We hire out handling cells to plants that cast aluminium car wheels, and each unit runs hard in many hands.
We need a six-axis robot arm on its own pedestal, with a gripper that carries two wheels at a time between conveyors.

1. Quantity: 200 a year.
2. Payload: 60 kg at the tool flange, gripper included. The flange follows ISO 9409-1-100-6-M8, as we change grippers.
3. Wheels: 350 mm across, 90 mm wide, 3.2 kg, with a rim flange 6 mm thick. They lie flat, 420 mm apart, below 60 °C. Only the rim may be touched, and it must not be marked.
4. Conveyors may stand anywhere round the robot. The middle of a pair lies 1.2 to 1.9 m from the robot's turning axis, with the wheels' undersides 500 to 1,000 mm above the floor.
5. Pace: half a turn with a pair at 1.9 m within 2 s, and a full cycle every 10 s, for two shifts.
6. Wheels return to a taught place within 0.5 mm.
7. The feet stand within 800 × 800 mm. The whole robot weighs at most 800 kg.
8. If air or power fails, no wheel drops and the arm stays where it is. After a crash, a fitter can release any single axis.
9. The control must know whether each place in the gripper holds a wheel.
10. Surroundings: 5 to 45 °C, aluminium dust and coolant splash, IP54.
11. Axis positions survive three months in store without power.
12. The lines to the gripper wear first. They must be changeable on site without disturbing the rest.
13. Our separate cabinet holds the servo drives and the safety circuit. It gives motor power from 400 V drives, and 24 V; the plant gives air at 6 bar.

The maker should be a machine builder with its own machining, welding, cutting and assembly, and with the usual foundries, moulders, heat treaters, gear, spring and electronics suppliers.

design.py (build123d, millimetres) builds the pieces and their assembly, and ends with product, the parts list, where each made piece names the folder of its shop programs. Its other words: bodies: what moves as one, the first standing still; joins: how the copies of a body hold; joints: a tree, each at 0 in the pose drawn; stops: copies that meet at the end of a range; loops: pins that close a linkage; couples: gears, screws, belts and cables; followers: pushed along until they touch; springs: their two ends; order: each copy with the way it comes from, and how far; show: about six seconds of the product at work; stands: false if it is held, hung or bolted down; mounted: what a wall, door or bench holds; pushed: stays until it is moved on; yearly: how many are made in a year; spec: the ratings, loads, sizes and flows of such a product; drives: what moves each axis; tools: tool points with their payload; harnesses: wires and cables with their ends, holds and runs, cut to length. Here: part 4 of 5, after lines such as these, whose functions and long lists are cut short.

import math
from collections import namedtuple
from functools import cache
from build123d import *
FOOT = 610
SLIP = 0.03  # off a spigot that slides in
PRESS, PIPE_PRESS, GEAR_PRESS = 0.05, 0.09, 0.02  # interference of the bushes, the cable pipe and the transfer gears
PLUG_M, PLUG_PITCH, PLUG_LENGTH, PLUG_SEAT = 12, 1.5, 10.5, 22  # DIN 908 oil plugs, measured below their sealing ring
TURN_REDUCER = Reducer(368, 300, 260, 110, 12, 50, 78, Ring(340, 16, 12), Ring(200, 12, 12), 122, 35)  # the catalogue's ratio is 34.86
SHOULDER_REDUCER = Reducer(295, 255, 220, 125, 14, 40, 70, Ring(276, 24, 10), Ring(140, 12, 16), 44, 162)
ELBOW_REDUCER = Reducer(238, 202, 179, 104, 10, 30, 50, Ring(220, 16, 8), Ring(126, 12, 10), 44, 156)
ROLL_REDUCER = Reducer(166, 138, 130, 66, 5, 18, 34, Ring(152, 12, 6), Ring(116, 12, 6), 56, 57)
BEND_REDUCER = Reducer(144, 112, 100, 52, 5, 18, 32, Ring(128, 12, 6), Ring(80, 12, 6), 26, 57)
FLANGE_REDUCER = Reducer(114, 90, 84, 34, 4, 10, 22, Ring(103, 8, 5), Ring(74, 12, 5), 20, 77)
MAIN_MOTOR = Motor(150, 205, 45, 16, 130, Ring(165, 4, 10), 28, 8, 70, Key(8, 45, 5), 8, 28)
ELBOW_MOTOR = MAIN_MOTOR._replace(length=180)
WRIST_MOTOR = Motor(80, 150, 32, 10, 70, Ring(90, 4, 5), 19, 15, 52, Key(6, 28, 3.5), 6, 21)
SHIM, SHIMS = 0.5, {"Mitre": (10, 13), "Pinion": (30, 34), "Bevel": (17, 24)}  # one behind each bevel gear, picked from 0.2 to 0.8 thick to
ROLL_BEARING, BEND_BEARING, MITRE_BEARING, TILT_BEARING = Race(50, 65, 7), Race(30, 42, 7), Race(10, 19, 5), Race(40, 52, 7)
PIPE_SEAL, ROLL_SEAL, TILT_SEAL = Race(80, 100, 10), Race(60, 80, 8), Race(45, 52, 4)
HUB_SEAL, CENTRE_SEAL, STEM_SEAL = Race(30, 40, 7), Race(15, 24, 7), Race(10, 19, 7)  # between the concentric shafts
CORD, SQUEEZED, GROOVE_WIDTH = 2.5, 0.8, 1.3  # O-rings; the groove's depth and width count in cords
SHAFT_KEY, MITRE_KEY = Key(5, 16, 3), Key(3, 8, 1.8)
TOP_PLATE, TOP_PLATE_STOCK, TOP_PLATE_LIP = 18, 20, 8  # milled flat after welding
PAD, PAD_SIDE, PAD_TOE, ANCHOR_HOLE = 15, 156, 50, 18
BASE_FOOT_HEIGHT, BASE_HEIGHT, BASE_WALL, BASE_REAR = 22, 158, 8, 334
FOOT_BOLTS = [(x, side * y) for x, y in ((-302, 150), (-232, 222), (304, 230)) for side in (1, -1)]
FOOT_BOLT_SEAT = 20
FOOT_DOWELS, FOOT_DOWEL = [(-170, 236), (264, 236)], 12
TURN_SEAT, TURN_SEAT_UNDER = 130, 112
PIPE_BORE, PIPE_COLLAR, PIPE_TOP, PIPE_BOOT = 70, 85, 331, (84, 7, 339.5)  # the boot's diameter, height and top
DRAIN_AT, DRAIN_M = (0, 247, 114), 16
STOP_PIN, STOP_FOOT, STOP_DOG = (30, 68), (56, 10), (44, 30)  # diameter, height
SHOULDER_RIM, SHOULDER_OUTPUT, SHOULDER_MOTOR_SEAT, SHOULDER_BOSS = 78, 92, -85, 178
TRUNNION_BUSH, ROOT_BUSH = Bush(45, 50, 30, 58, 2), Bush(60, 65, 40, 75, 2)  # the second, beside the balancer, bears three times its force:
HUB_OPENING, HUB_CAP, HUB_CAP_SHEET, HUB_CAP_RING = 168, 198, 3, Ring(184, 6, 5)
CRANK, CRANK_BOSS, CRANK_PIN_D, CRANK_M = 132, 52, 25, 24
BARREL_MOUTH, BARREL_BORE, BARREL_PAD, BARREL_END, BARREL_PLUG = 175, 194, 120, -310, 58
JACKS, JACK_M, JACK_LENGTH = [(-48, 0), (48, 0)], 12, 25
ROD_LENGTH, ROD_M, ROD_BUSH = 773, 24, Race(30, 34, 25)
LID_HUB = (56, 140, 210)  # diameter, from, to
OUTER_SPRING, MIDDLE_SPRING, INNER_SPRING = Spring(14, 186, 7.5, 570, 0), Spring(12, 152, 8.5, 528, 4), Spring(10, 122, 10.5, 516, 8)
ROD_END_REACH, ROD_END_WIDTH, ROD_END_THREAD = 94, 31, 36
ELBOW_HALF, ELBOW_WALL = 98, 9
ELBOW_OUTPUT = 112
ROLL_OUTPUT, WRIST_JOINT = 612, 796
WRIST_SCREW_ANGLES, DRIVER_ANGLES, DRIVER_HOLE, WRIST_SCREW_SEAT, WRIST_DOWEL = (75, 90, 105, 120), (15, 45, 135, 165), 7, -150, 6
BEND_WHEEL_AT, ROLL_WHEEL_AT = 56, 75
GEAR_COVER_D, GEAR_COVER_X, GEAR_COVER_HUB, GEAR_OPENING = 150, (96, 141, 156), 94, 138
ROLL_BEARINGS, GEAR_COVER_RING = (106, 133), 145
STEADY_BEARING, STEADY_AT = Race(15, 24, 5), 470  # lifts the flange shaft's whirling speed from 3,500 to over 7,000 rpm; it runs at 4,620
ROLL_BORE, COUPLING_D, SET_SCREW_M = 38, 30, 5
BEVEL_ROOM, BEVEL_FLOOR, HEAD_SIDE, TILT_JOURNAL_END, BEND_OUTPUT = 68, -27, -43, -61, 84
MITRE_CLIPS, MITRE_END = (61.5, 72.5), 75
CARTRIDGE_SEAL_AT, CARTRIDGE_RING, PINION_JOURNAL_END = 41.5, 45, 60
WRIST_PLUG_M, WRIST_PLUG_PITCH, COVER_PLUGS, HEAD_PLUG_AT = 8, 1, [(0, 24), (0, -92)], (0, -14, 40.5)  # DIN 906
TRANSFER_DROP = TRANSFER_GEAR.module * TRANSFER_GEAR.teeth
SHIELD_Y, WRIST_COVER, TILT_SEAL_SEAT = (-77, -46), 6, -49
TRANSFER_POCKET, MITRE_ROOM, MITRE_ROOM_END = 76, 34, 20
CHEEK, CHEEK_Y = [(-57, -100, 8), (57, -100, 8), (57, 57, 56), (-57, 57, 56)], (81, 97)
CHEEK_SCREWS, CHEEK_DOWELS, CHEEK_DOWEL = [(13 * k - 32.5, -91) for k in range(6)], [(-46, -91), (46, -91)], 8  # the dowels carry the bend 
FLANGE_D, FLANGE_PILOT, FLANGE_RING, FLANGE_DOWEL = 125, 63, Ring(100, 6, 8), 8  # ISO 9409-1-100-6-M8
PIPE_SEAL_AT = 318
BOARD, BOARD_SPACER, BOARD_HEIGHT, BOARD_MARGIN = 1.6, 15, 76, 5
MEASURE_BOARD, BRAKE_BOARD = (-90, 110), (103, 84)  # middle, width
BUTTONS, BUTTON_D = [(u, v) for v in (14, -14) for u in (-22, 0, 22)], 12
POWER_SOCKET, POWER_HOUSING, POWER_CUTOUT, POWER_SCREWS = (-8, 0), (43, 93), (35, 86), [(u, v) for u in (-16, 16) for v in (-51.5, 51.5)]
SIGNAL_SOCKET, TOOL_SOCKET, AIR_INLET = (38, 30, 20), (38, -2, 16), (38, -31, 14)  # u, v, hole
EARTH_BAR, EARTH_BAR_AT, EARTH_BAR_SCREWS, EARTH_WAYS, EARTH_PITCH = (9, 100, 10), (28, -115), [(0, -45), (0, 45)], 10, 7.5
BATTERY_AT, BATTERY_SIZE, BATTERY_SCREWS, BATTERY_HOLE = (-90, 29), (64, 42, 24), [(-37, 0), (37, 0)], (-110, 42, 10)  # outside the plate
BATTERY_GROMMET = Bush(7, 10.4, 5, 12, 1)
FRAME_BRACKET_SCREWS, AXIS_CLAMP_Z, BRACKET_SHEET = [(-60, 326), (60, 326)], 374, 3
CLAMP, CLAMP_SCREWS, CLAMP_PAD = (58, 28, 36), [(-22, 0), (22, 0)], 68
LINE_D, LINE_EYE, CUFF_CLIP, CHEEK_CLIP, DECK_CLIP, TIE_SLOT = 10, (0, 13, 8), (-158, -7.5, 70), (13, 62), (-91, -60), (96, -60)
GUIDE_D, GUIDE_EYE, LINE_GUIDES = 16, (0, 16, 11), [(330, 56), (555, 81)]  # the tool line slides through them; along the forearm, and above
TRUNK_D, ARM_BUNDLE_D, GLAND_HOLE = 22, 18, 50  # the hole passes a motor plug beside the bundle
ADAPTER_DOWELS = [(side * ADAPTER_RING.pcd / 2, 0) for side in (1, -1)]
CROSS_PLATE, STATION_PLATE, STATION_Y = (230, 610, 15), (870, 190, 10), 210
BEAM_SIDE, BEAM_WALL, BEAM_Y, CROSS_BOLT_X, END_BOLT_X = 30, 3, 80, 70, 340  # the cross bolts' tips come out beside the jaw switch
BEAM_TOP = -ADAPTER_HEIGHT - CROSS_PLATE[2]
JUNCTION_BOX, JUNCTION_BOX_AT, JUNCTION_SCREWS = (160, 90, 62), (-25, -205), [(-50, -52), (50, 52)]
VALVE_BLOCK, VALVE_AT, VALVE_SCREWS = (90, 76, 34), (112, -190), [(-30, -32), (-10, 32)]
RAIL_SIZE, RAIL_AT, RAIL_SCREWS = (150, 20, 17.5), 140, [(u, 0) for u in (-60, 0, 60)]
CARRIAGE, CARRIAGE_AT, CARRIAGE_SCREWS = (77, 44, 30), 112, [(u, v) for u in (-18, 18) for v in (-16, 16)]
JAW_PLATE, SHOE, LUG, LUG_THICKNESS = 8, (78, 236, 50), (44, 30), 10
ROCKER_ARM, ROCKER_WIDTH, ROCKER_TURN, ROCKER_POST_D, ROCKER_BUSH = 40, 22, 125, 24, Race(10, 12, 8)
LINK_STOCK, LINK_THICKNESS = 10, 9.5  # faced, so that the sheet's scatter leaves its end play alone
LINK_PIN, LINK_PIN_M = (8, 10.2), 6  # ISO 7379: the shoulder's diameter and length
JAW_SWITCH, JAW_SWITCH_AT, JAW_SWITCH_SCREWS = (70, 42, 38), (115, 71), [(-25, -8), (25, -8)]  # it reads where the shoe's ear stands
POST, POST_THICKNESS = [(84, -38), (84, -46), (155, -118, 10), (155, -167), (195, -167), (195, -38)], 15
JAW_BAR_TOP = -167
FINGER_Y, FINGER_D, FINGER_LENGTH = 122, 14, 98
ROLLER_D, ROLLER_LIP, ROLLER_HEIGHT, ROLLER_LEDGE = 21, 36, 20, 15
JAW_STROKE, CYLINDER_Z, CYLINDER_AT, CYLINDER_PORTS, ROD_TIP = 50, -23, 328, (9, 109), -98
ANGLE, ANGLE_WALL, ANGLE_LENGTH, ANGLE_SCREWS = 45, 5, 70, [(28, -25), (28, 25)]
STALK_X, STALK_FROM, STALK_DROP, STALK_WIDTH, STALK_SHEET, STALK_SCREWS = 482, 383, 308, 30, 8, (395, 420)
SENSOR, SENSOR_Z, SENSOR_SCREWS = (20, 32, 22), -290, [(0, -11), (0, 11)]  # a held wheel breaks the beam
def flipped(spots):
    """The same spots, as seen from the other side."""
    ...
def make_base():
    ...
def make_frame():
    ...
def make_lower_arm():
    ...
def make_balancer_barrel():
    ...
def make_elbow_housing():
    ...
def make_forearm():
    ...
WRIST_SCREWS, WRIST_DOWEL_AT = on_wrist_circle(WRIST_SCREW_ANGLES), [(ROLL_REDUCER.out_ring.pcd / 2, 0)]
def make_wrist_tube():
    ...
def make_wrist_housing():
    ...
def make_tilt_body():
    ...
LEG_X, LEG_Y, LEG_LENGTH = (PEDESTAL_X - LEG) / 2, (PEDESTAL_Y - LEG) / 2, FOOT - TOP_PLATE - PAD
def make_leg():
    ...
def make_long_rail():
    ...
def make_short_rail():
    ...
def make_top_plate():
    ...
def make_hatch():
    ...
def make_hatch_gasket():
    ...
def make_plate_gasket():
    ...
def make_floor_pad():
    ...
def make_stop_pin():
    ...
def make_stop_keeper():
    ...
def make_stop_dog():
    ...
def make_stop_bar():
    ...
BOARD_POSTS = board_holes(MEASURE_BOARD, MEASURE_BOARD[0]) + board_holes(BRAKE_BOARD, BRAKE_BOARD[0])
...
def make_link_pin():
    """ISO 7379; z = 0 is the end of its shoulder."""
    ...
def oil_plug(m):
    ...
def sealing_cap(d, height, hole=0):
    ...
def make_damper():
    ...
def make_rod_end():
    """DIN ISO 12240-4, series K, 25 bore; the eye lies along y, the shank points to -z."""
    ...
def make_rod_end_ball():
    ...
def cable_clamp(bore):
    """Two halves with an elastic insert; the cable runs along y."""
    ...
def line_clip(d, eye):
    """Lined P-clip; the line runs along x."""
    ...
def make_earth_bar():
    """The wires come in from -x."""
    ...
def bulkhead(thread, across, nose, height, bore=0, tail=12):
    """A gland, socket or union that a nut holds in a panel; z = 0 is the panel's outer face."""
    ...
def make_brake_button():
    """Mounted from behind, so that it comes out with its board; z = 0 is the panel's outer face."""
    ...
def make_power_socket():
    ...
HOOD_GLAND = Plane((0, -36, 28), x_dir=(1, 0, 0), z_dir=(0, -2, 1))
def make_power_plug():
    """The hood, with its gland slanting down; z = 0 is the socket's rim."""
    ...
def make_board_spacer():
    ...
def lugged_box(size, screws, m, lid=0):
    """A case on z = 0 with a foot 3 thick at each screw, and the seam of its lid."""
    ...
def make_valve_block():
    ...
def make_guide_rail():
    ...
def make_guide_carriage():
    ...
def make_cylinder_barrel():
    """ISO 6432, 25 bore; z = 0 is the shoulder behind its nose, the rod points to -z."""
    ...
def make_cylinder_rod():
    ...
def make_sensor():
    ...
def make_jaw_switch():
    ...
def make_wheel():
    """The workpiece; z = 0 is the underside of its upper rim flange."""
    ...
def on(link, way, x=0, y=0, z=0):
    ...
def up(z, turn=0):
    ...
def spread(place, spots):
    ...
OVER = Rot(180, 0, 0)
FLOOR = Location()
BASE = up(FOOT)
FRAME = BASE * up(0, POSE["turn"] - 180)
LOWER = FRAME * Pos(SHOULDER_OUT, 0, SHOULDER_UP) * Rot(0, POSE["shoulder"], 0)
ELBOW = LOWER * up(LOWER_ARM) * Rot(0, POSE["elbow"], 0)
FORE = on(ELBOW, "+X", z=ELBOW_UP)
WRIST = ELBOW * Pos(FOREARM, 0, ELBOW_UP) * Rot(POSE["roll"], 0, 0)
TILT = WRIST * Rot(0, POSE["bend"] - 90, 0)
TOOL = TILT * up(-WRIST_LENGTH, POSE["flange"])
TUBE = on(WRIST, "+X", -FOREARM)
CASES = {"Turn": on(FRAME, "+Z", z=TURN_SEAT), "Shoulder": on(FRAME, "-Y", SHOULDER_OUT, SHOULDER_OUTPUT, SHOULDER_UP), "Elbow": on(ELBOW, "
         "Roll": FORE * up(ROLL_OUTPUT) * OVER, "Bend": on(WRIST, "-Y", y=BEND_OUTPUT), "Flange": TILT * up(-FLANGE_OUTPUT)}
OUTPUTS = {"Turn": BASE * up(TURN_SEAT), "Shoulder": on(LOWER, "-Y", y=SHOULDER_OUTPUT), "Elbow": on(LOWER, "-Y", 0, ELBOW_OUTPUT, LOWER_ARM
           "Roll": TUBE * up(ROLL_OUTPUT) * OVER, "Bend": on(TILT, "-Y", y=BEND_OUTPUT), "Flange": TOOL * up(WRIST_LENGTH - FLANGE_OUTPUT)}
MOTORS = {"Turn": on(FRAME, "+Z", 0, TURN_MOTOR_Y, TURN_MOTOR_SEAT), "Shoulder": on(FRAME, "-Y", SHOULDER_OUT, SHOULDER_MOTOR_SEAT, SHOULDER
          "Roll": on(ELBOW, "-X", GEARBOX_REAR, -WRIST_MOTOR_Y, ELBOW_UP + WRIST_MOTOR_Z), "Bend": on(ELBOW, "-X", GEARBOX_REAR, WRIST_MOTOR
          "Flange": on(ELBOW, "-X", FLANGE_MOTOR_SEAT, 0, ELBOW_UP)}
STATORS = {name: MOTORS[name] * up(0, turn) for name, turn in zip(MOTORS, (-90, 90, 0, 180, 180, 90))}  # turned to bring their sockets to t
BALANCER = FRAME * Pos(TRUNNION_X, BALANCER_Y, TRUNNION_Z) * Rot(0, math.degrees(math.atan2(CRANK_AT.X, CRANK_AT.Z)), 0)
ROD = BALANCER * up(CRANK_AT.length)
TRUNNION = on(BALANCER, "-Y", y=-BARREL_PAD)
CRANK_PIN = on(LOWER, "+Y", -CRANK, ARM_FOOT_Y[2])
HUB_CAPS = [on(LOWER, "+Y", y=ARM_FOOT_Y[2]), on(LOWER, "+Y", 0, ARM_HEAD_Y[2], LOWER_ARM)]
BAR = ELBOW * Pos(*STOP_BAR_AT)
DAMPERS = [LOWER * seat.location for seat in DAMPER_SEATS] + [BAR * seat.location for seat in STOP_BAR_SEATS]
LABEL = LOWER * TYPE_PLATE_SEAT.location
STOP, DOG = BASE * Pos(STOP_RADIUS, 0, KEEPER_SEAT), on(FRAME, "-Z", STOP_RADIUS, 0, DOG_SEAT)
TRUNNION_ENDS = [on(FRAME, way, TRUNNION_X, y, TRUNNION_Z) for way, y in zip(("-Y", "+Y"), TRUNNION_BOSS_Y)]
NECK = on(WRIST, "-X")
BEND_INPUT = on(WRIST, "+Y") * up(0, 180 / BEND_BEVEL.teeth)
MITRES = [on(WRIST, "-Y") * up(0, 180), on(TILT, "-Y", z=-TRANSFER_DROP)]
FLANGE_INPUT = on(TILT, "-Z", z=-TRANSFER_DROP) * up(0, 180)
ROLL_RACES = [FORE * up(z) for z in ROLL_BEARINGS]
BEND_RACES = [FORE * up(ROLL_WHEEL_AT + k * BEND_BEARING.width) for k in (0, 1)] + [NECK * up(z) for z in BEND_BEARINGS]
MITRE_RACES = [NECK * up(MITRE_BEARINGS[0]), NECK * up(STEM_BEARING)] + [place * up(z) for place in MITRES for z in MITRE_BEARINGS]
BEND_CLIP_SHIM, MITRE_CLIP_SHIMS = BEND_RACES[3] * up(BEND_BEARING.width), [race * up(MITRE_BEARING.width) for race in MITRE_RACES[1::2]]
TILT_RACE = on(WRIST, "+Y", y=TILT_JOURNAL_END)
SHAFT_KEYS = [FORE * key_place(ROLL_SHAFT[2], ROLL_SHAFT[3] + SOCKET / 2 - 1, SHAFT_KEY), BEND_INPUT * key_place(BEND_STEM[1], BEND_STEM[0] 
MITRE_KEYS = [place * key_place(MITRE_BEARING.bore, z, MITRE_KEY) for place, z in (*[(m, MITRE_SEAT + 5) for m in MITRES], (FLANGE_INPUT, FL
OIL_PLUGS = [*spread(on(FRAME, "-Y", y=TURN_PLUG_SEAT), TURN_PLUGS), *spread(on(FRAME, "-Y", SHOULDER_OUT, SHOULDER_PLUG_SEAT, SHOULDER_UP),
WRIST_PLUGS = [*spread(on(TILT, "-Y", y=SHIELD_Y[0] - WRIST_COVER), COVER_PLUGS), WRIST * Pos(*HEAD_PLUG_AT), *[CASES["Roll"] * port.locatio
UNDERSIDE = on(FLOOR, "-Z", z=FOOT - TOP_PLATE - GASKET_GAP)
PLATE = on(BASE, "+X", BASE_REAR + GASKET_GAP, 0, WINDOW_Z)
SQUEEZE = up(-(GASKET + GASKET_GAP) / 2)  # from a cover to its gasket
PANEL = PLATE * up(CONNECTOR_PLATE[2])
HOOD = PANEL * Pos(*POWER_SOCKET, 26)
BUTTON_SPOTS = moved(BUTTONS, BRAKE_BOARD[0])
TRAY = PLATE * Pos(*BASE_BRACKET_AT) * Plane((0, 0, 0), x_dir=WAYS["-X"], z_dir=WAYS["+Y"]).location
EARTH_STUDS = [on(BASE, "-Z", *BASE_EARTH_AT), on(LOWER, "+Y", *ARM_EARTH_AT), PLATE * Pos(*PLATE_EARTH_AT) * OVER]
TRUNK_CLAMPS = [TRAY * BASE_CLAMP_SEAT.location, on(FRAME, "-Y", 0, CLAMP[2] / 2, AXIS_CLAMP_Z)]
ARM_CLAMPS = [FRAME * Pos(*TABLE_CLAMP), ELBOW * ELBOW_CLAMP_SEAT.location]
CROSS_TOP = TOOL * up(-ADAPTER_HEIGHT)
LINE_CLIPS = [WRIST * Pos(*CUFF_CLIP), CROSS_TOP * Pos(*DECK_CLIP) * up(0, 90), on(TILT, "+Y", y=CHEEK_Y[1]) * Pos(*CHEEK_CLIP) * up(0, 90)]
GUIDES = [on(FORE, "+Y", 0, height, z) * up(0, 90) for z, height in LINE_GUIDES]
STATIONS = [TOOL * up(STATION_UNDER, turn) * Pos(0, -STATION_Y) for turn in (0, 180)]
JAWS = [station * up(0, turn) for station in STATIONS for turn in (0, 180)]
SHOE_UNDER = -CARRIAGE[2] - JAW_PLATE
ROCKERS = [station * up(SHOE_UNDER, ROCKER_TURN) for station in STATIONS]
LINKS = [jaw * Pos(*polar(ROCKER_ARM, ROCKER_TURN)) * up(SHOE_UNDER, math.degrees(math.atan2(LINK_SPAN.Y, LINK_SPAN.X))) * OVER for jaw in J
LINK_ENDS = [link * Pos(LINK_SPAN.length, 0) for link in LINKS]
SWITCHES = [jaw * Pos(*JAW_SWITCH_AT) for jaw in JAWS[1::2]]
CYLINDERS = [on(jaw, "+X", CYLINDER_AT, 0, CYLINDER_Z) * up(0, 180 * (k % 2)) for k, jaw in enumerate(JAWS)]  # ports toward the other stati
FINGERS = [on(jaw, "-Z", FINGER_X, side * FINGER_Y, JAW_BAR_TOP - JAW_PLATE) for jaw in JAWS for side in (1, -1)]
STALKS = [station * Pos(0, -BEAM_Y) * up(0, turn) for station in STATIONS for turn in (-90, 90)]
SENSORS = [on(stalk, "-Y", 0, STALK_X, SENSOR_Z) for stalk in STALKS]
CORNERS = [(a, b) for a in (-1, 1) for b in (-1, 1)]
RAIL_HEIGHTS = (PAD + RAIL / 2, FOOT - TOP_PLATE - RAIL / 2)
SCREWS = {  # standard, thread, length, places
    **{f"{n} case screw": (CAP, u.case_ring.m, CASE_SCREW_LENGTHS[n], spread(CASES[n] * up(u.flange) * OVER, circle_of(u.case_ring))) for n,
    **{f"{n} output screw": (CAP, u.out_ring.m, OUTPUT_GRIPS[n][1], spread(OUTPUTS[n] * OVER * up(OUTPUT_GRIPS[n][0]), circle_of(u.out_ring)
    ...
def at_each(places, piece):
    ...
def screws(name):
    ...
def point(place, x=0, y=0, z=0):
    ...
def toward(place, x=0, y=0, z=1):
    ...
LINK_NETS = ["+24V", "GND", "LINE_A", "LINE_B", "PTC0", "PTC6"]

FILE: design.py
BRAKE_FEED = ["+24V_BRAKE", "GND", "RELEASE", "GND"]
TOOL_NETS = ["+24V_TOOL", "BUS_H", "0V_TOOL", "BUS_L"]
BRAKE_AMPS, MOTOR_AMPS, MOTOR_MM2 = (0.9, 0.9, 0.9, 0.4, 0.4, 0.4), (13, 22, 12, 2.7, 2.7, 2.7), (2.5, 4, 2.5, 0.75, 0.75, 0.75)
CORE_COLOURS = ("white", "brown", "green", "yellow", "grey", "pink", "blue", "red", "screen")
# Where the fitter leads the branches, in the frame of the link that carries them
FRAME_LEADS = {"m1": [(10, -30, 455), (48, -68, 438), (92, -92, 378), (104, -160, 372)], "r1": [(10, -30, 455), (45, -68, 440), (82, -80, 395), (103, -125, 380)],
               "m2": [(10, -30, 458), (60, -70, 475), (135, -105, 505), (188, -142, 515)], "r2": [(10, -30, 458), (60, -70, 468), (135, -105, 474), (188, -142, 475)]}
ELBOW_LEADS = {"m3": [(50, -85, 322), (30, -122, 250), (22, -120, 140)], "r3": [(45, -85, 322), (5, -124, 250), (-18, -122, 140)],
               "m4": [(35, -58, 324)], "r4": [(35, -38, 324)], "m5": [(50, -30, 338), (20, 15, 330)], "r5": [(48, -30, 350), (22, 10, 362), (18, 50, 335)],
               "m6": [(45, -85, 322), (15, -110, 240), (-10, -75, 168)], "r6": [(40, -85, 322), (5, -108, 262), (-18, -74, 198)]}
COUPLERS = {"bus": ("M12 4", (-30, -105, 345)), "air": ("fitting", (-30, -120, 345))}
TOOL_LINE = [(-120, -112, 345), (-190, -125, 290), (-120, -150, 215), (-20, -140, 250), (60, -100, 325), (190, -25, 295), (330, -16, 242), (440, -16, 250), (555, -16, 267), (700, 0, 262)]
TRUNK_LOOP = [(40, -150, 45), (-60, -175, 35), (-160, -130, 30), (-195, -50, 28), (-150, 5, 25), (-70, 3, 32), (0, 0, 105), (0, 0, 300)]  # enough to draw the plate and its tray out
EARTH_LOOP = [(190, 20, 95), (250, 70, 30), (265, -10, 18)]
TOOL_LOOP = [(85, 75, -10), (80, 150, -85), (0, 215, -92), (-70, 150, -55), (-100, 50, 15), (-170, 5, 28), (-215, 60, 5), (-165, 95, -55), (-112, 20, -93)]
SENSOR_LEADS = [((35, -250, 16), (0, -1, 0), [(215, -264, -20), (165, -268, 2), (110, -298, 10), (55, -308, 16)]), ((-105, -236, 14), (-1, 0, 0), [(-220, -255, -12)]),
                ((-105, -218, 14), (-1, 0, 0), [(-240, 250, -22), (-190, 130, -10), (-190, -150, -8)]), ((42, -160, 16), (0, 1, 0), [(200, 255, -22), (110, 150, 4), (102, -50, 4), (55, -100, 14)])]
SWITCH_LEADS = [((-105, -236, 34), (-1, 0, 0), [(-225, -252, 10)]), ((-105, -200, 14), (-1, 0, 0), [(225, 258, 0), (100, 235, 14), (-110, 150, 12), (-175, -150, 6)])]
HOSE_WAYS = [[(150, -15, -10), (200, -70, -28)], [(95, -5, -28), (0, -50, -34), (-150, -106, -33)], [(90, 60, -28), (-50, 105, -33)], [(140, 60, -15), (200, 105, -32)]]
FREE_LENGTHS = {
    "axis-fork": 36, "fork-m1": 350, "fork-r1": 300, "fork-m2": 335, "fork-r2": 330, "fork-table": 410, "table-foot": 510, "foot-head": 995, "foot-bond": 115,
    "head-crown": 600, "crown-spray": 34, "spray-m3": 370, "spray-r3": 380, "spray-m4": 145, "spray-r4": 135, "spray-m5": 165, "spray-r5": 220, "spray-m6": 350,
    "spray-r6": 315, "cuff-cheek": 370, "cheek-deck": 1040, "deck-box": 190, "deck-valves": 500, "open1-bunch": 110, "bunch-tie1": 235, "shut1-bunch": 105,
    "bunch-tie2": 480, "open2-bunch": 100, "shut2-bunch": 100, "bunch-tie3": 530, "open3-bunch": 100, "shut3-bunch": 100, "bunch-tie4": 285, "open4-bunch": 100,
    "shut4-bunch": 110, "tie4-port7": 175, "tie4-port8": 270, "tie3-port5": 175, "tie3-port6": 270, "tie2-port3": 175, "tie2-port4": 270, "tie1-port1": 175,
    "tie1-port2": 270, "coils-outputs": 75, "stalk-beam": 245, "beam-input1": 310, "beam-input2": 180, "beam-input3": 620, "beam-input4": 630, "mains-floor": 805,
    "signal-floor": 860, "fieldbus-floor": 830, "supply-floor": 820, "eye-ankle": 86, "ankle-stalk": 140, "power-fan": 175, "bus-fan": 200, "air-fan": 200,
    "smb1-fan": 165, "smb2-fan": 170, "feed-fan": 225, "brakes-fan": 225, "plate-fan": 210, "earth-fan": 110, "stud-fan": 405, "fan-tray": 48, "tray-axis": 1000,
    "spray-bus_in": 145, "spray-air_in": 185, "bus_out-start": 51, "air_out-start": 95, "start-cuff": 1325, "socket-link": 165, "cell-backup": 110, "switch-window": 190,
    "window-jaws1": 170, "window-jaws2": 825,
}


def resolver_nets(axis):
    return [f"EXC{1 + (axis > 3)}", "GND", *[f"{winding}{axis}_{side}" for winding in ("SIN", "COS") for side in "PN"], f"PTC{axis - 1}", f"PTC{axis}", "SCREEN"]


def end(copy, by, place, at=(0, 0, 0), out=(0, 0, 1), **more):
    return {"on": copy, "by": by, "at": point(place, *at), "out": toward(place, *out), **more}


def hold(place, at, way, **more):
    return {"at": point(place, *at), "along": toward(place, *way), **more}


def lay(start, finish, place=None, *points, cover=None):
    via = [start, FREE_LENGTHS.get(f"{start}-{finish}", 0), *[point(place, *p) for p in points], finish]
    return {"via": via, "cover": cover} if cover else via


def cable(kind, d, start, finish, nets=(), amps=0.1):
    cores = [[net, str(pin), str(pin), colour, amps] for pin, (net, colour) in enumerate(zip(nets, CORE_COLOURS), 1)]
    return {"kind": kind, "d": d, "from": start, "to": finish, **({"cores": cores} if cores else {})}


def tool_services(bus, air, bus_end, air_end):
    return [cable("4x0.14 screened robot cable", 4.4, bus, bus_end, TOOL_NETS, 0.5), cable("PU hose 6x4 black", 6, air, air_end)]


def coupler_ends(side):
    """The arm's (-1) or the tool line's (1) half of the plug pair and hose coupling on the elbow."""
    own, other = (("in", "Tool line.{}_out"), ("out", "Arm.{}_in"))[side > 0]
    return {f"{name}_{own}": {"by": by, "body": "upper arm", "at": point(ELBOW, *at), "out": toward(ELBOW, -side, 0, 0), "mates": other.format(name)} for name, (by, at) in COUPLERS.items()}


def arm_harness():
    contacts = {pin: point(PANEL, POWER_SOCKET[0] + 9 * (k % 3 - 1), 9 * (k // 3 - 3.5), -16) for k, pin in enumerate([*map(str, range(1, 22)), "PE"])}
    bar = (EARTH_BAR_AT[0] - EARTH_BAR[0] / 2, EARTH_BAR_AT[1], EARTH_BAR[2] / 2)
    ends = {"power": end("Power socket-1", "spring", PANEL, (*POWER_SOCKET, -16), (0, 0, -1), pins=contacts, amps=40, mm2=6),
            "earth": end("Earth bar-1", "ferrule", TRAY, bar, (-1, 0, 0), row=toward(TRAY, 0, 1, 0), pitch=EARTH_PITCH),
            **{name: end(f"Earth screw-{n}", "ring M5", stud, out=out, row=toward(stud))
               for n, (name, stud, out) in enumerate(zip(("stud", "bond", "plate"), EARTH_STUDS, ((1, 0, 0), (-1, 0, 0), (0, 1, 0))), 1)},
            "bus": end("Tool socket-1", "solder", PANEL, (*TOOL_SOCKET[:2], -12), (0, 0, -1), pitch=2), "air": end("Air union-1", "fitting", PANEL, (*AIR_INLET[:2], -12), (0, 0, -1)),
            "smb1": {"board": "Measurement board-1", "ref": "J1", "keyed": "labelled, and by its length"}, "smb2": {"board": "Measurement board-1", "ref": "J2", "keyed": "labelled, and by its length"},
            "feed": {"board": "Brake board-1", "ref": "J1"}, "brakes": {"board": "Brake board-1", "ref": "J2"}, **coupler_ends(-1)}
    wires = [[net, f"power.{18 + k}", f"feed.{k}", f"0.75 mm2 {colour}", amps] for k, (net, colour, amps) in enumerate(zip(BRAKE_FEED, ("red", "blue", "orange"), (0.9, 3.9, 3.9)), 1)]
    wires += [["PE", f"earth.{way}", to, f"{section} mm2 PTFE flex green-yellow"] for way, to, section in ((7, "bond.1", 4), (8, "stud.1", 4), (9, "plate.1", 4), (10, "power.PE", 6))]
    cables = tool_services("bus", "air", "bus_in", "air_in")
    for n, (name, place) in enumerate(STATORS.items(), 1):
        motor, copy = (MAIN_MOTOR, f"Main motor-{n}") if n < 3 else (ELBOW_MOTOR, "Elbow motor-1") if n == 3 else (WRIST_MOTOR, f"Wrist motor-{n - 3}")
        plug, size = "M23" if n < 4 else "M17", f"{MOTOR_MM2[n - 1]} mm2 PTFE flex"
        for kind, poles, mouth in zip("mr", (6, 9), socket_mouths(motor)):
            ends[f"{kind}{n}"] = end(copy, f"{plug} {poles}", place, mouth, (0, 0, -1), keyed="labelled, and by its length")
        for k, (phase, colour) in enumerate((("U", "brown"), ("V", "black"), ("W", "grey")), 1):
            wires.append([f"{phase}{n}", f"power.{3 * n - 3 + k}", f"m{n}.{k}", f"{size} 600 V {colour}", MOTOR_AMPS[n - 1]])
        wires += [["PE", f"earth.{n}", f"m{n}.4", f"{size} green-yellow"], [f"BRAKE{n}", f"brakes.{n + 6}", f"m{n}.5", "AWG22 PTFE flex 600 V red", BRAKE_AMPS[n - 1]],
                  ["GND", f"brakes.{n}", f"m{n}.6", "AWG22 PTFE flex 600 V blue", BRAKE_AMPS[n - 1]]]
        cables.append(cable("8x0.08 screened robot cable", 4.6, f"smb{1 + (n > 3)}", f"r{n}", resolver_nets(n), 0.04))
        for pin, core in enumerate(cables[-1]["cores"], 10 * ((n - 1) % 3) + 1):
            core[1] = str(pin)
    middle = (0, 0, CLAMP[2] / 2)
    holds = {"fan": hold(TRUNK_CLAMPS[0], (0, 48, CLAMP[2] / 2), (0, 1, 0)), "tray": hold(TRUNK_CLAMPS[0], middle, (0, 1, 0), by="Trunk clamp-1", after="@connector plate"),
             "axis": hold(TRUNK_CLAMPS[1], middle, (0, 1, 0), by="Trunk clamp-2"),
             "fork": hold(FRAME, (0, 0, 410), (0, 0, 1)), "table": hold(ARM_CLAMPS[0], middle, (0, 1, 0), by="Arm clamp-1"),
             "foot": hold(HUB_CAPS[0], (0, 0, 12), (0, 0, 1), by="Gland-1"), "head": hold(HUB_CAPS[1], (0, 0, 12), (0, 0, 1), by="Gland-2"),
             "crown": hold(ARM_CLAMPS[1], middle, (0, 1, 0), by="Arm clamp-2"), "spray": hold(ARM_CLAMPS[1], (0, -34, CLAMP[2] / 2 + 1), (0, 1, 0))}
    runs = [*[lay(name, "fan") for name in ("bus", "air", "plate")], *[lay(name, "fan", cover="ties") for name in ("power", "smb1", "smb2", "feed", "brakes")],
            lay("earth", "fan", BASE, (232, -88, 46), (218, -56, 52)), lay("stud", "fan", BASE, *EARTH_LOOP), lay("fan", "tray"), lay("tray", "axis", BASE, *TRUNK_LOOP, cover="sleeve"), lay("axis", "fork", cover="sleeve"),
            *[lay("fork", name, FRAME, *points, cover="sleeve" * (name[0] == "m")) for name, points in FRAME_LEADS.items()],
            lay("fork", "table", FRAME, (6, 34, 462), (28, 88, 438), (76, 112, 348), (112, 142, 284), cover="sleeve"),
            lay("table", "foot", FRAME, (135, 305, 288), (208, 355, 380), (281, 310, 472), cover="sleeve"),
            lay("foot", "bond", LOWER, (-12, 150, -12), (-14, 122, -20)),
            lay("foot", "head", LOWER, (0, 146, 22), (0, 136, 90), (0, 152, 450), (0, 150, 800), (0, 162, 876), cover="braid"),
            lay("head", "crown", ELBOW, (5, 285, 25), (45, 300, 125), (125, 225, 250), (160, 105, 318), cover="sleeve"), lay("crown", "spray", cover="sleeve"),
            *[lay("spray", name, ELBOW, *points, cover="sleeve" * (name[0] == "m")) for name, points in ELBOW_LEADS.items()], *[lay("spray", f"{name}_in") for name in COUPLERS]]
    return {"name": "Arm", "after": "Clip screw-3", "ends": ends, "holds": holds, "runs": runs, "wires": wires, "cables": cables}


def tool_line():
    """It wears first, and is changed on its own. The roll draws its slack through the two guides on the forearm."""
    ends = {**coupler_ends(1), "box": end("Junction box-1", "M12 4", CROSS_TOP, (-105, -180, 34), (-1, 0, 0)), "valves": end("Valve block-1", "fitting", CROSS_TOP, (140, -228, 9), (0, -1, 0))}
    holds = {"start": hold(ELBOW, TOOL_LINE[0], (1, 0, 0)), **{name: hold(LINE_CLIPS[n - 1], LINE_EYE, (1, 0, 0), by=f"Line clip-{n}") for n, name in enumerate(("cuff", "deck", "cheek"), 1)}}
    runs = [*[lay(f"{name}_out", "start") for name in COUPLERS], lay("start", "cuff", ELBOW, *TOOL_LINE[1:], cover="sleeve"),
            lay("cuff", "cheek", WRIST, (-105, 35, 76), (-70, 105, 62), (-15, 135, 45), (5, 112, -10), cover="sleeve"), lay("cheek", "deck", TOOL, *TOOL_LOOP, cover="red sleeve"),
            lay("deck", "box", CROSS_TOP, (-125, -105, 14), (-178, -145, 28)), lay("deck", "valves", CROSS_TOP, (-112, -130, 5), (-120, -230, 5), (-70, -275, 6), (110, -280, 8))]
    return {"name": "Tool line", "after": "Tool screw-1", "ends": ends, "holds": holds, "runs": runs, "cables": tool_services("bus_out", "air_out", "box", "valves")}


def base_leads():
    link = {"name": "Signal link", "after": "Measurement board-1", "runs": [lay("socket", "link", PLATE, (25, 18, -55), (-35, 28, -65), cover="twisted")],
            "ends": {"socket": end("Signal socket-1", "solder", PANEL, (*SIGNAL_SOCKET[:2], -12), (0, 0, -1), pitch=2.5), "link": {"board": "Measurement board-1", "ref": "J3"}},
            "wires": [[net, f"socket.{k}", f"link.{k}", f"AWG24 {colour}", 0.1] for k, (net, colour) in enumerate(zip(LINK_NETS, CORE_COLOURS), 1)]}
    battery = {"name": "Battery lead", "after": "Battery-1", "runs": [lay("cell", "backup", PLATE, (BATTERY_HOLE[0], BATTERY_HOLE[1], -35), (-122, 36, -52), cover="twisted")],
               "ends": {"cell": end("Battery-1", "lead", PANEL, (*BATTERY_HOLE[:2], 0), (0, 0, -1)), "backup": {"board": "Measurement board-1", "ref": "J4"}},
               "wires": [["VBAT", "cell.1", "backup.1", "AWG24 red", 0.02], ["GND", "cell.2", "backup.2", "AWG24 black", 0.02]]}
    return [link, battery]


def floor_cable(name, plug, kind, d, reach, side):
    """It hangs from the connector plate to the floor, and goes on to the cabinet, which fuses every line."""
    # Its cores go pin to pin and aren't listed
    floor = {"by": "open", "at": [BASE_REAR + 0.7 * reach, 300, d / 2 + 1], "out": [0, -1, 0]}
    points = (BASE_REAR + reach, side, FOOT - 60), (BASE_REAR + 0.8 * reach, side, 260), (BASE_REAR + 0.7 * reach, side + 80, 50)
    return {"name": f"Floor {name}", "ends": {name: plug, "floor": floor}, "runs": [lay(name, "floor", FLOOR, *points)], "cables": [cable(kind, d, name, "floor")]}


def sensor_lead(n):
    """Up its stalk, over the station plate, to the junction box."""
    stalk, (socket, out, points), side = STALKS[n - 1], SENSOR_LEADS[n - 1], (-1) ** n
    return {"name": f"Sensor lead {n}", "cables": [cable("3x0.14 sensor cable", 3, "eye", f"input{n}", ["+24V_TOOL", "0V_TOOL", f"EYE{n}"])],
            "ends": {"eye": end(f"Sensor-{n}", "lead", SENSORS[n - 1], (0, SENSOR[1] / 2, 5), (0, 1, 0)), f"input{n}": end("Junction box-1", "M8 3", CROSS_TOP, socket, out, keyed="labelled")},
            "holds": {**{name: hold(stalk, (0, STALK_X - 2, z), (0, 0, 1), tie=f"Sensor stalk-{n}") for name, z in (("ankle", -190), ("stalk", -50))},
                      "beam": hold(stalk, (side * (BEAM_SIDE / 2 + 2), 298, 25), (0, 1, 0), tie=f"Gripper beam-{2 if n < 3 else 4}")},
            "runs": [lay("eye", "ankle"), lay("ankle", "stalk"), lay("stalk", "beam", stalk, (side * 24, 466, 5)), lay("beam", f"input{n}", CROSS_TOP, *points)]}


def switch_lead(n):
    """Up through the station plate's window, to the junction box."""
    jaw, (socket, out, points) = JAWS[2 * n - 1], SWITCH_LEADS[n - 1]
    return {"name": f"Switch lead {n}", "cables": [cable("4x0.14 sensor cable", 3.2, "switch", f"jaws{n}", ["+24V_TOOL", f"OPEN{n}", "0V_TOOL", f"SHUT{n}"])],
            "ends": {"switch": end(f"Jaw switch-{n}", "lead", SWITCHES[n - 1], (JAW_SWITCH[0] / 2, 0, -8), (1, 0, 0)), f"jaws{n}": end("Junction box-1", "M8 4", CROSS_TOP, socket, out, keyed="labelled")},
            "holds": {"window": hold(jaw, (240, BEAM_Y - BEAM_SIDE / 2 - 2, 16), (1, 0, 0), tie=f"Gripper beam-{2 * n}")},
            "runs": [lay("switch", "window", jaw, (215, 50, -18), (268, 38, -8), (275, 45, 14)), lay("window", f"jaws{n}", CROSS_TOP, *points)]}


def air_hoses():
    ends, runs, cables = {}, [], []
    holds = {"bunch": hold(CROSS_TOP, (CROSS_PLATE[0] / 2 + 7, TIE_SLOT[1], 0), (0, 1, 0), tie="Cross plate-1")}
    for n, (cylinder, points) in enumerate(zip(CYLINDERS, HOSE_WAYS), 1):
        holds[f"tie{n}"] = hold(JAWS[n - 1], (270, (BEAM_Y + BEAM_SIDE / 2 + 4) * (-1) ** (n + 1), 22), (1, 0, 0), tie=f"Gripper beam-{1 if n < 3 else 3}")
        runs.append(lay("bunch", f"tie{n}", CROSS_TOP, *points))
        for k, (way, z) in enumerate(zip(("open", "shut"), CYLINDER_PORTS)):
            valve, port = f"{way}{n}", f"port{2 * n - 1 + k}"
            ends[valve] = end("Valve block-1", "fitting", CROSS_TOP, (VALVE_AT[0] + 20 * n - 55 + 10 * k, VALVE_AT[1] + VALVE_BLOCK[1] / 2, 10), (0, 1, 0))
            ends[port] = end(f"Cylinder-{n}", "fitting", cylinder, (28, 0, z), (1, 0, 0))
            runs += [lay(valve, "bunch"), lay(f"tie{n}", port, cylinder, (108, 0, z - 5))]
            cables.append(cable("PU hose 4x2.5 black", 4, valve, port))
    return {"name": "Gripper hoses", "ends": ends, "holds": holds, "runs": runs, "cables": cables}


VALVE_LEAD = {"name": "Valve lead", "runs": [lay("coils", "outputs", CROSS_TOP, (120, -192, 56))],
              "ends": {"coils": end("Valve block-1", "lead", CROSS_TOP, (VALVE_AT[0] + 30, VALVE_AT[1], VALVE_BLOCK[2])), "outputs": end("Junction box-1", "M8 5", CROSS_TOP, (55, -195, 42), (1, 0, 0))},
              "cables": [cable("5x0.14 cable", 3.6, "coils", "outputs", ["0V_TOOL", *[f"VALVE{n}" for n in range(1, 5)]], 0.2)]}
HARNESSES = [arm_harness(), tool_line(), *base_leads(), air_hoses(), VALVE_LEAD, *[sensor_lead(n) for n in range(1, 5)], switch_lead(1), switch_lead(2),
             floor_cable("mains", end("Power socket-1", "heavy-duty", HOOD * HOOD_GLAND.location, (0, 0, 38), drawn="Power plug-1"), "motor cable", 19, 80, -10),
             floor_cable("signal", end("Signal socket-1", "M23 6", PANEL, (*SIGNAL_SOCKET[:2], 20)), "screened signal cable", 10, 140, 45),
             floor_cable("fieldbus", end("Tool socket-1", "M12 4", PANEL, (*TOOL_SOCKET[:2], 16)), "screened fieldbus cable", 7, 100, 40),
             floor_cable("supply", end("Air union-1", "fitting", PANEL, (*AIR_INLET[:2], 14)), "PU hose 6x4 black", 6, 50, 25)]


if __name__ == "__main__":
    assembly = Compound(children=[
        *at_each([Pos(a * LEG_X, b * LEG_Y) * up(0, 90 - 90 * b) for a, b in CORNERS], make_floor_pad()),  # Floor pad
        *at_each([Pos(a * LEG_X, b * LEG_Y, PAD + LEG_LENGTH / 2) * up(0, 90 + 90 * b) for a, b in CORNERS], make_leg()),  # Leg
        *at_each([on(FLOOR, "+X", 0, b * LEG_Y, z) for z in RAIL_HEIGHTS for b in (-1, 1)], make_long_rail()),  # Long rail
        *at_each([on(FLOOR, "-Y", a * LEG_X, 0, z) for z in RAIL_HEIGHTS for a in (-1, 1)], make_short_rail()),  # Short rail
        up(FOOT - TOP_PLATE) * make_top_plate(),  # Top plate-1
        *at_each(spread(BASE * up(-16), FOOT_DOWELS), dowel(FOOT_DOWEL, 32)),  # Foot dowel
        *at_each(spread(BASE * up(FOOT_BOLT_SEAT), FOOT_BOLTS), sleeve(17, 30, 3)),  # Foot washer
        BASE * make_base(),  # Base-1
        BASE * up(TURN_SEAT + SQUEEZED * CORD / 2) * o_ring("Base"),  # Base O-ring-1

        BASE * make_cable_pipe(),  # Cable pipe-1
        FRAME * up(PIPE_BOOT[2]) * sealing_cap(*PIPE_BOOT[:2], TRUNK_D),  # Pipe boot-1
        on(BASE, "+Y", *DRAIN_AT) * oil_plug(DRAIN_M),  # Drain plug-1
        STOP * up(-STOP_FOOT[1] - 0.25) * make_stop_pin(),  # Stop pin-1
        STOP * make_stop_keeper(),  # Stop keeper-1
        DOG * make_stop_dog(),  # Stop dog-1
        UNDERSIDE * make_hatch(),  # Hatch-1
        UNDERSIDE * SQUEEZE * make_hatch_gasket(),  # Hatch gasket-1
        PLATE * SQUEEZE * make_plate_gasket(),  # Plate gasket-1
        TRAY * make_base_bracket(),  # Base bracket-1
        TRAY * Pos(*EARTH_BAR_AT) * make_earth_bar(),  # Earth bar-1
        PANEL * Pos(*BATTERY_AT) * lugged_box(BATTERY_SIZE, BATTERY_SCREWS, 4, lid=7),  # Battery-1
        PLATE * Pos(*BATTERY_HOLE[:2]) * OVER * flanged_bush(BATTERY_GROMMET),  # Battery grommet-1
        PLATE * make_connector_plate(),  # Connector plate-1
        PLATE * Pos(MEASURE_BOARD[0], 0, -BOARD_SPACER) * OVER * make_measurement_board(),  # Measurement board-1
        PLATE * Pos(BRAKE_BOARD[0], 0, -BOARD_SPACER) * OVER * make_brake_board(),  # Brake board-1
        *at_each([p * OVER for p in spread(PLATE, BOARD_POSTS)], make_board_spacer()),  # Board spacer
        *at_each(spread(PANEL, BUTTON_SPOTS), make_brake_button()),  # Brake button
        *at_each(spread(PANEL, BUTTON_SPOTS), nut(BUTTON_D, 14, 3)),  # Button nut
        PANEL * Pos(BRAKE_BOARD[0], 0) * make_button_guard(),  # Button guard-1
        PANEL * Pos(*POWER_SOCKET) * make_power_socket(),  # Power socket-1
        HOOD * make_power_plug(),  # Power plug-1
        PANEL * Pos(*SIGNAL_SOCKET[:2]) * bulkhead(SIGNAL_SOCKET[2], 25, 23, 20),  # Signal socket-1
        PLATE * Pos(*SIGNAL_SOCKET[:2]) * OVER * nut(SIGNAL_SOCKET[2], 24, 4),  # Signal socket nut-1
        PANEL * Pos(*TOOL_SOCKET[:2]) * bulkhead(TOOL_SOCKET[2], 18, 12, 16),  # Tool socket-1
        PLATE * Pos(*TOOL_SOCKET[:2]) * OVER * nut(TOOL_SOCKET[2], 19, 4),  # Tool socket nut-1
        PANEL * Pos(*AIR_INLET[:2]) * bulkhead(AIR_INLET[2], 17, 12, 14, bore=4),  # Air union-1
        PLATE * Pos(*AIR_INLET[:2]) * OVER * nut(AIR_INLET[2], 17, 4),  # Air union nut-1
        *at_each(TRUNK_CLAMPS, cable_clamp(TRUNK_D)),  # Trunk clamp
        *at_each(spread(TRUNK_CLAMPS[1] * OVER * up(BRACKET_SHEET), CLAMP_SCREWS), nut(6, 10, 5.2)),  # Clamp nut
        *at_each(LINE_CLIPS, line_clip(LINE_D, LINE_EYE)),  # Line clip
        *at_each(GUIDES, line_clip(GUIDE_D, GUIDE_EYE)),  # Line guide
        *at_each(ARM_CLAMPS, cable_clamp(ARM_BUNDLE_D)),  # Arm clamp
        CASES["Turn"] * reducer_case(TURN_REDUCER),  # Turn reducer case-1
        CASES["Turn"] * up(case_o_ring(TURN_REDUCER)[2]) * o_ring("Turn"),  # Turn O-ring-1
        OUTPUTS["Turn"] * reducer_output(TURN_REDUCER, PIPE_COLLAR + 3),  # Turn reducer output-1
        CASES["Turn"] * up(0, -90) * make_centre_gear(),  # Turn reducer input-1
        FRAME * make_frame(),  # Frame-1
        FRAME * make_frame_bracket(),  # Frame bracket-1
        on(FRAME, "-Z", z=PIPE_SEAL_AT + PIPE_SEAL.width) * shaft_seal(PIPE_SEAL),  # Pipe seal-1
        *at_each([STATORS["Turn"], STATORS["Shoulder"]], motor_stator(MAIN_MOTOR)),  # Main motor
        *at_each([MOTORS["Turn"], MOTORS["Shoulder"]], motor_rotor(MAIN_MOTOR)),  # Main rotor
        MOTORS["Turn"] * OVER * up(MAIN_MOTOR.shoulder) * make_turn_pinion(),  # Turn pinion-1
        *at_each([p * OVER for p in SCREWS["Turn pinion screw"][3]], sleeve(8.4, 36, 4)),  # Turn pinion washer
        *at_each(OIL_PLUGS, oil_plug(PLUG_M)),  # Oil plug
        *at_each(WRIST_PLUGS, set_screw(WRIST_PLUG_M, WRIST_PLUG_M)),  # Wrist plug
        CASES["Shoulder"] * reducer_case(SHOULDER_REDUCER),  # Shoulder reducer case-1
        CASES["Shoulder"] * up(case_o_ring(SHOULDER_REDUCER)[2]) * o_ring("Shoulder"),  # Shoulder O-ring-1
        OUTPUTS["Shoulder"] * reducer_output(SHOULDER_REDUCER),  # Shoulder reducer output-1
        CASES["Shoulder"] * reducer_input(SHOULDER_REDUCER, SHOULDER_OUTPUT - SHOULDER_MOTOR_SEAT - MAIN_MOTOR.shoulder, MAIN_MOTOR.shaft, pinion_length(MAIN_MOTOR), MAIN_MOTOR.key),  # Shoulder reducer input-1
        LOWER * make_lower_arm(),  # Lower arm-1
        *at_each(DAMPERS, make_damper()),  # Damper
        BAR * make_stop_bar(),  # Stop bar-1
        LABEL * make_type_plate(),  # Type plate-1
        *at_each([cap * up(0, turn) for cap in HUB_CAPS for turn in (0, 180)], make_hub_cap()),  # Hub cap
        *at_each([cap * up(HUB_CAP_SHEET) for cap in HUB_CAPS], bulkhead(GLAND_HOLE, 55, 48, 22, bore=ARM_BUNDLE_D, tail=9)),  # Gland
        *at_each([cap * OVER for cap in HUB_CAPS], nut(GLAND_HOLE, 57, 5)),  # Gland nut
        BALANCER * make_balancer_barrel(),  # Balancer barrel-1
        on(BALANCER, "-Z", z=BARREL_END) * sealing_cap(BARREL_PLUG, 5),  # Barrel plug-1
        *at_each(spread(on(BALANCER, "-Z", z=BARREL_END), JACKS), set_screw(JACK_M, JACK_LENGTH)),  # Jacking screw
        BALANCER * make_balancer_lid(),  # Balancer lid-1
        *at_each([BALANCER * up(z) for z in (LID_HUB[1], LID_HUB[2] - ROD_BUSH.width)], sleeve(ROD_BUSH.bore + 0.08, ROD_BUSH.od + PRESS, ROD_BUSH.width)),  # Rod bush
        BALANCER * up(SPRING_FROM) * make_outer_spring(),  # Outer spring-1
        BALANCER * up(SPRING_FROM + MIDDLE_SPRING.step) * make_middle_spring(),  # Middle spring-1
        BALANCER * up(SPRING_FROM + INNER_SPRING.step) * make_inner_spring(),  # Inner spring-1
        ROD * make_balancer_rod(),  # Balancer rod-1
        ROD * up(-ROD_LENGTH) * make_balancer_piston(),  # Balancer piston-1
        ROD * up(-ROD_LENGTH) * OVER * nut(ROD_M, 36, 21.5),  # Piston nut-1
        ROD * make_rod_end(),  # Rod end-1
        CRANK_PIN * up(EYE_FROM + ROD_END_WIDTH / 2) * make_rod_end_ball(),  # Rod end ball-1
        CRANK_PIN * make_crank_pin(),  # Crank pin-1
        CRANK_PIN * up(EYE_FROM + ROD_END_WIDTH) * circlip(CRANK_PIN_D),  # Crank circlip-1
        TRUNNION * make_trunnion(),  # Trunnion-1
        TRUNNION * up(TRUNNION_END) * make_trunnion_cap(),  # Trunnion cap-1
        TRUNNION_ENDS[0] * flanged_bush(TRUNNION_BUSH),  # Trunnion bush-1
        TRUNNION_ENDS[1] * flanged_bush(ROOT_BUSH),  # Root bush-1
        CASES["Elbow"] * reducer_case(ELBOW_REDUCER),  # Elbow reducer case-1
        CASES["Elbow"] * up(case_o_ring(ELBOW_REDUCER)[2]) * o_ring("Elbow"),  # Elbow O-ring-1
        OUTPUTS["Elbow"] * reducer_output(ELBOW_REDUCER),  # Elbow reducer output-1
        CASES["Elbow"] * reducer_input(ELBOW_REDUCER, ELBOW_OUTPUT + ELBOW_HALF - ELBOW_MOTOR.shoulder, ELBOW_MOTOR.shaft, pinion_length(ELBOW_MOTOR), ELBOW_MOTOR.key),  # Elbow reducer input-1
        ELBOW * make_elbow_housing(),  # Elbow housing-1
        STATORS["Elbow"] * motor_stator(ELBOW_MOTOR),  # Elbow motor-1
        MOTORS["Elbow"] * motor_rotor(ELBOW_MOTOR),  # Elbow rotor-1
        *at_each([STATORS[n] for n in ("Roll", "Bend", "Flange")], motor_stator(WRIST_MOTOR)),  # Wrist motor
        *at_each([MOTORS[n] for n in ("Roll", "Bend", "Flange")], motor_rotor(WRIST_MOTOR)),  # Wrist rotor
        *at_each([MOTORS["Roll"] * OVER * up(WRIST_MOTOR.shoulder), MOTORS["Bend"] * up(-WRIST_MOTOR.shoulder - pinion_length(WRIST_MOTOR))], make_wrist_pinion()),  # Wrist pinion
        *at_each([p * OVER for p in SCREWS["Wrist pinion screw"][3]], sleeve(6.4, 26, 3)),  # Wrist pinion washer
        FORE * make_gear_cover(),  # Gear cover-1
        FORE * up(GEAR_COVER_X[0] + ROLL_SEAL.width) * OVER * shaft_seal(ROLL_SEAL),  # Roll seal-1
        *at_each([place * up(z + HUB_SEAL.width) * OVER for place, z in ((FORE, HUB_SEAL_AT), (NECK, CARTRIDGE_SEAL_AT))], shaft_seal(HUB_SEAL)),  # Hub seal
        FORE * up(BEND_WHEEL_AT + CENTRE_SEAL.width) * OVER * shaft_seal(CENTRE_SEAL),  # Centre seal-1
        FORE * up(GEAR_COVER_RING) * o_ring("Gear cover"),  # Gear cover O-ring-1
        FORE * make_roll_wheel(),  # Roll wheel-1
        FORE * make_bend_wheel(),  # Bend wheel-1
        FORE * make_coupling(),  # Coupling-1
        on(FORE, "-X", -WRIST_MOTOR.shaft / 2 - SET_SCREW_M, 0, SET_SCREW_AT) * set_screw(SET_SCREW_M, SET_SCREW_M),  # Coupling set screw-1
        *at_each(ROLL_RACES, outer_ring(ROLL_BEARING)),  # Roll bearing outer
        *at_each(ROLL_RACES, inner_ring(ROLL_BEARING)),  # Roll bearing inner
        ROLL_RACES[1] * up(ROLL_BEARING.width) * circlip(ROLL_BEARING.bore),  # Roll circlip-1
        *at_each(BEND_RACES, outer_ring(BEND_BEARING)),  # Bend bearing outer
        *at_each(BEND_RACES, inner_ring(BEND_BEARING)),  # Bend bearing inner
        BEND_CLIP_SHIM * up(SHIM) * circlip(BEND_BEARING.bore),  # Bend circlip-1
        *at_each(SHAFT_KEYS, parallel_key(SHAFT_KEY)),  # Shaft key
        *at_each(MITRE_KEYS, parallel_key(MITRE_KEY)),  # Mitre key
        FORE * make_forearm(),  # Forearm-1
        FORE * make_roll_shaft(),  # Roll shaft-1
        FORE * make_bend_shaft(),  # Bend shaft-1
        FORE * make_flange_shaft(),  # Flange shaft-1
        FORE * up(STEADY_AT) * outer_ring(STEADY_BEARING),  # Steady bearing outer-1
        FORE * up(STEADY_AT) * make_steady_inner(),  # Steady bearing inner-1
        FORE * up(STEADY_AT) * make_steady_ring(),  # Steady ring-1
        CASES["Roll"] * reducer_case(ROLL_REDUCER),  # Roll reducer case-1
        CASES["Roll"] * up(case_o_ring(ROLL_REDUCER)[2]) * o_ring("Roll"),  # Roll O-ring-1
        OUTPUTS["Roll"] * reducer_output(ROLL_REDUCER, ROLL_BORE + 2),  # Roll reducer output-1
        CASES["Roll"] * make_roll_input(),  # Roll reducer input-1
        TUBE * make_wrist_tube(),  # Wrist tube-1
        *at_each(spread(TUBE * up(WRIST_JOINT - 9), WRIST_DOWEL_AT), dowel(WRIST_DOWEL, 16)),  # Wrist dowel
        WRIST * make_wrist_housing(),  # Wrist housing-1
        NECK * make_bevel_cartridge(),  # Bevel cartridge-1
        NECK * up(CARTRIDGE_RING) * o_ring("Cartridge"),  # Cartridge O-ring-1
        NECK * up(BEND_PINION_END) * OVER * shaft_seal(STEM_SEAL),  # Stem seal-1
        NECK * make_long_mitre_pinion(),  # Long mitre pinion-1
        *at_each([BEND_RACES[2] * up(-SHIM), BEND_CLIP_SHIM], shim("Pinion")),  # Pinion shim
        BEND_INPUT * up(BEND_STEM[0] - SHIM) * shim("Bevel"),  # Bevel shim-1
        *at_each([place * up(-SHIM) for place in (*MITRE_RACES[::2], FLANGE_INPUT * up(FLANGE_STEM[0]))] + MITRE_CLIP_SHIMS, shim("Mitre")),  # Mitre shim
        NECK * make_bend_pinion(),  # Bend pinion-1
        BEND_INPUT * make_bend_bevel(),  # Bend bevel-1
        *at_each(MITRES, make_mitre_pinion()),  # Mitre pinion
        FLANGE_INPUT * make_flange_mitre(),  # Flange mitre-1
        *at_each(MITRE_RACES, outer_ring(MITRE_BEARING)),  # Mitre bearing outer
        *at_each(MITRE_RACES, inner_ring(MITRE_BEARING)),  # Mitre bearing inner
        *at_each([place * up(SHIM) for place in MITRE_CLIP_SHIMS] + [m * up(MITRE_CLIPS[1]) for m in MITRES], circlip(MITRE_BEARING.bore)),  # Mitre circlip
        *at_each([m * up(MITRE_SEAT) for m in MITRES], make_transfer_gear()),  # Transfer gear
        CASES["Bend"] * reducer_case(BEND_REDUCER),  # Bend reducer case-1
        CASES["Bend"] * up(case_o_ring(BEND_REDUCER)[2]) * o_ring("Bend"),  # Bend O-ring-1
        OUTPUTS["Bend"] * reducer_output(BEND_REDUCER),  # Bend reducer output-1
        BEND_INPUT * up(BEND_OUTPUT) * OVER * reducer_input(BEND_REDUCER, BEND_REDUCER.length, BEND_STEM[1], BEND_STEM[2] + 2, SHAFT_KEY),  # Bend reducer input-1
        TILT * make_tilt_body(),  # Tilt body-1
        TILT_RACE * outer_ring(TILT_BEARING),  # Tilt bearing outer-1
        TILT_RACE * inner_ring(TILT_BEARING),  # Tilt bearing inner-1
        on(TILT, "-Y", y=TILT_SEAL_SEAT) * shaft_seal(TILT_SEAL),  # Tilt seal-1
        on(TILT, "-Y", y=SHIELD_Y[0]) * make_wrist_cover(),  # Wrist cover-1
        on(TILT, "-Y", y=SHIELD_Y[0] - SQUEEZED * CORD / 2) * make_cover_o_ring(),  # Cover O-ring-1
        on(TILT, "+Y", y=CHEEK_Y[0]) * make_tilt_cheek(),  # Tilt cheek-1
        *at_each(spread(on(TILT, "+Y", y=CHEEK_Y[0] - 10), flipped(CHEEK_DOWELS)), dowel(CHEEK_DOWEL, 20)),  # Cheek dowel
        on(TILT, "+Y", 0, MITRE_ROOM_END, -TRANSFER_DROP) * sealing_cap(MITRE_ROOM, 4),  # Mitre window cap-1
        CASES["Flange"] * reducer_case(FLANGE_REDUCER),  # Flange reducer case-1
        CASES["Flange"] * up(case_o_ring(FLANGE_REDUCER)[2]) * o_ring("Flange"),  # Flange O-ring-1
        OUTPUTS["Flange"] * reducer_output(FLANGE_REDUCER),  # Flange reducer output-1
        CASES["Flange"] * up(0, 180) * reducer_input(FLANGE_REDUCER, FLANGE_REDUCER.length, FLANGE_STEM[1], FLANGE_STEM[2] + 2, MITRE_KEY),  # Flange reducer input-1
        TOOL * make_tool_flange(),  # Tool flange-1
        *at_each(spread(TOOL * up(-8), FLANGE_DOWEL_AT) + spread(CROSS_TOP * up(-8), ADAPTER_DOWELS), dowel(FLANGE_DOWEL, 16)),  # Tool dowel
        TOOL * make_adapter(),  # Adapter-1
        TOOL * up(BEAM_TOP) * make_cross_plate(),  # Cross plate-1
        *at_each([on(s, "+X", 0, side * BEAM_Y, STATION_PLATE[2] + BEAM_SIDE / 2) for s in STATIONS for side in (1, -1)], make_gripper_beam()),  # Gripper beam
        *at_each([p for s in STATIONS for p in spread(s * up(STATION_PLATE[2] + BEAM_WALL), BEAM_BOLTS)], make_beam_sleeve()),  # Beam sleeve
        *at_each(STATIONS, make_station_plate()),  # Station plate
        CROSS_TOP * Pos(*JUNCTION_BOX_AT) * lugged_box(JUNCTION_BOX, JUNCTION_SCREWS, 5, lid=14),  # Junction box-1
        CROSS_TOP * Pos(*VALVE_AT) * make_valve_block(),  # Valve block-1
        *at_each([jaw * Pos(RAIL_AT, 0) for jaw in JAWS], make_guide_rail()),  # Guide rail
        *at_each([jaw * Pos(CARRIAGE_AT, 0) for jaw in JAWS], make_guide_carriage()),  # Guide carriage
        *at_each([jaw * up(SHOE_UNDER) for jaw in JAWS], make_jaw_shoe()),  # Jaw shoe
        *at_each([on(jaw, "+X", SHOE[1], 0, CYLINDER_Z) for jaw in JAWS], make_jaw_lug()),  # Jaw lug
        *at_each([on(jaw, "-Y", y=POST_THICKNESS / 2) for jaw in JAWS], make_jaw_post()),  # Jaw post
        *at_each([jaw * up(JAW_BAR_TOP - JAW_PLATE) for jaw in JAWS], make_jaw_bar()),  # Jaw bar
        *at_each(FINGERS, make_finger()),  # Finger
        *at_each([finger * up(FINGER_LENGTH) for finger in FINGERS], make_roller()),  # Roller
        *at_each([finger * up(FINGER_LENGTH + ROLLER_HEIGHT) for finger in FINGERS], circlip(10)),  # Roller circlip
        *at_each([on(jaw, "-Z", ANGLE_AT) for jaw in JAWS], make_cylinder_bracket()),  # Cylinder bracket
        *at_each(CYLINDERS, make_cylinder_barrel()),  # Cylinder
        *at_each(CYLINDERS, make_cylinder_rod()),  # Cylinder rod
        *at_each([c * OVER * up(ANGLE_WALL) for c in CYLINDERS], nut(22, 32, 11)),  # Cylinder nut
        *at_each([on(jaw, way, x, 0, CYLINDER_Z) for jaw in JAWS for way, x in (("+X", SHOE[1] + LUG_THICKNESS), ("-X", SHOE[1]))], nut(10, 16, 5)),  # Rod nut
        *at_each([station * OVER for station in STATIONS], make_rocker_post()),  # Rocker post
        *at_each([station * OVER * up(ROCKER_CLIP) for station in STATIONS], circlip(ROCKER_BUSH.bore)),  # Rocker circlip
        *at_each(ROCKERS, make_rocker()),  # Rocker
        *at_each(ROCKERS, sleeve(ROCKER_BUSH.bore + SLIP, ROCKER_BUSH.od + PRESS, ROCKER_BUSH.width)),  # Rocker bush
        *at_each([link * up((LINK_PIN[1] - LINK_THICKNESS) / 2) for link in LINKS], make_jaw_link()),  # Jaw link
        *at_each(LINKS + LINK_ENDS, make_link_pin()),  # Link pin
        *at_each(SWITCHES, make_jaw_switch()),  # Jaw switch
        *at_each(STALKS, make_sensor_stalk()),  # Sensor stalk
        *at_each(SENSORS, make_sensor()),  # Sensor
        *at_each([s * up(JAW_BAR_TOP - JAW_PLATE - FINGER_LENGTH - ROLLER_LEDGE) for s in STATIONS], make_wheel()),  # Wheel
        *screws("Turn case screw"),  # Turn case screw
        *screws("Turn output screw"),  # Turn output screw
        *screws("Shoulder case screw"),  # Shoulder case screw
        *screws("Shoulder output screw"),  # Shoulder output screw
        *screws("Elbow case screw"),  # Elbow case screw
        *screws("Elbow output screw"),  # Elbow output screw
        *screws("Roll case screw"),  # Roll case screw
        *screws("Roll output screw"),  # Roll output screw
        *screws("Bend case screw"),  # Bend case screw
        *screws("Bend output screw"),  # Bend output screw
        *screws("Flange case screw"),  # Flange case screw
        *screws("Flange output screw"),  # Flange output screw
        *screws("Foot bolt"),  # Foot bolt
        *screws("Main motor screw"),  # Main motor screw
        *screws("Wrist motor screw"),  # Wrist motor screw
        *screws("Turn pinion screw"),  # Turn pinion screw
        *screws("Wrist pinion screw"),  # Wrist pinion screw
        *screws("Forearm screw"),  # Forearm screw
        *screws("Wrist screw"),  # Wrist screw
        *screws("Cheek screw"),  # Cheek screw
        *screws("Cover screw"),  # Cover screw
        *screws("Hub cap screw"),  # Hub cap screw
        *screws("Lid screw"),  # Lid screw
        *screws("Trunnion screw"),  # Trunnion screw
        *screws("Trunnion cap screw"),  # Trunnion cap screw
        *screws("Plate screw"),  # Plate screw
        *screws("Socket screw"),  # Socket screw
        *screws("Guard screw"),  # Guard screw
        *screws("Board screw"),  # Board screw
        *screws("Clip screw"),  # Clip screw
        *screws("Earth screw"),  # Earth screw
        *screws("Earth bar screw"),  # Earth bar screw
        *screws("Keeper screw"),  # Keeper screw
        *screws("Dog screw"),  # Dog screw
        *screws("Stop bar screw"),  # Stop bar screw
        *screws("Type plate screw"),  # Type plate screw
        *screws("Hatch screw"),  # Hatch screw
        *screws("Tray screw"),  # Tray screw
        *screws("Tray clamp screw"),  # Tray clamp screw
        *screws("Battery screw"),  # Battery screw
        *screws("Bracket screw"),  # Bracket screw
        *screws("Clamp screw"),  # Clamp screw
        *screws("Tool screw"),  # Tool screw
        *screws("Adapter screw"),  # Adapter screw
        *screws("Cross bolt"),  # Cross bolt
        *screws("End bolt"),  # End bolt
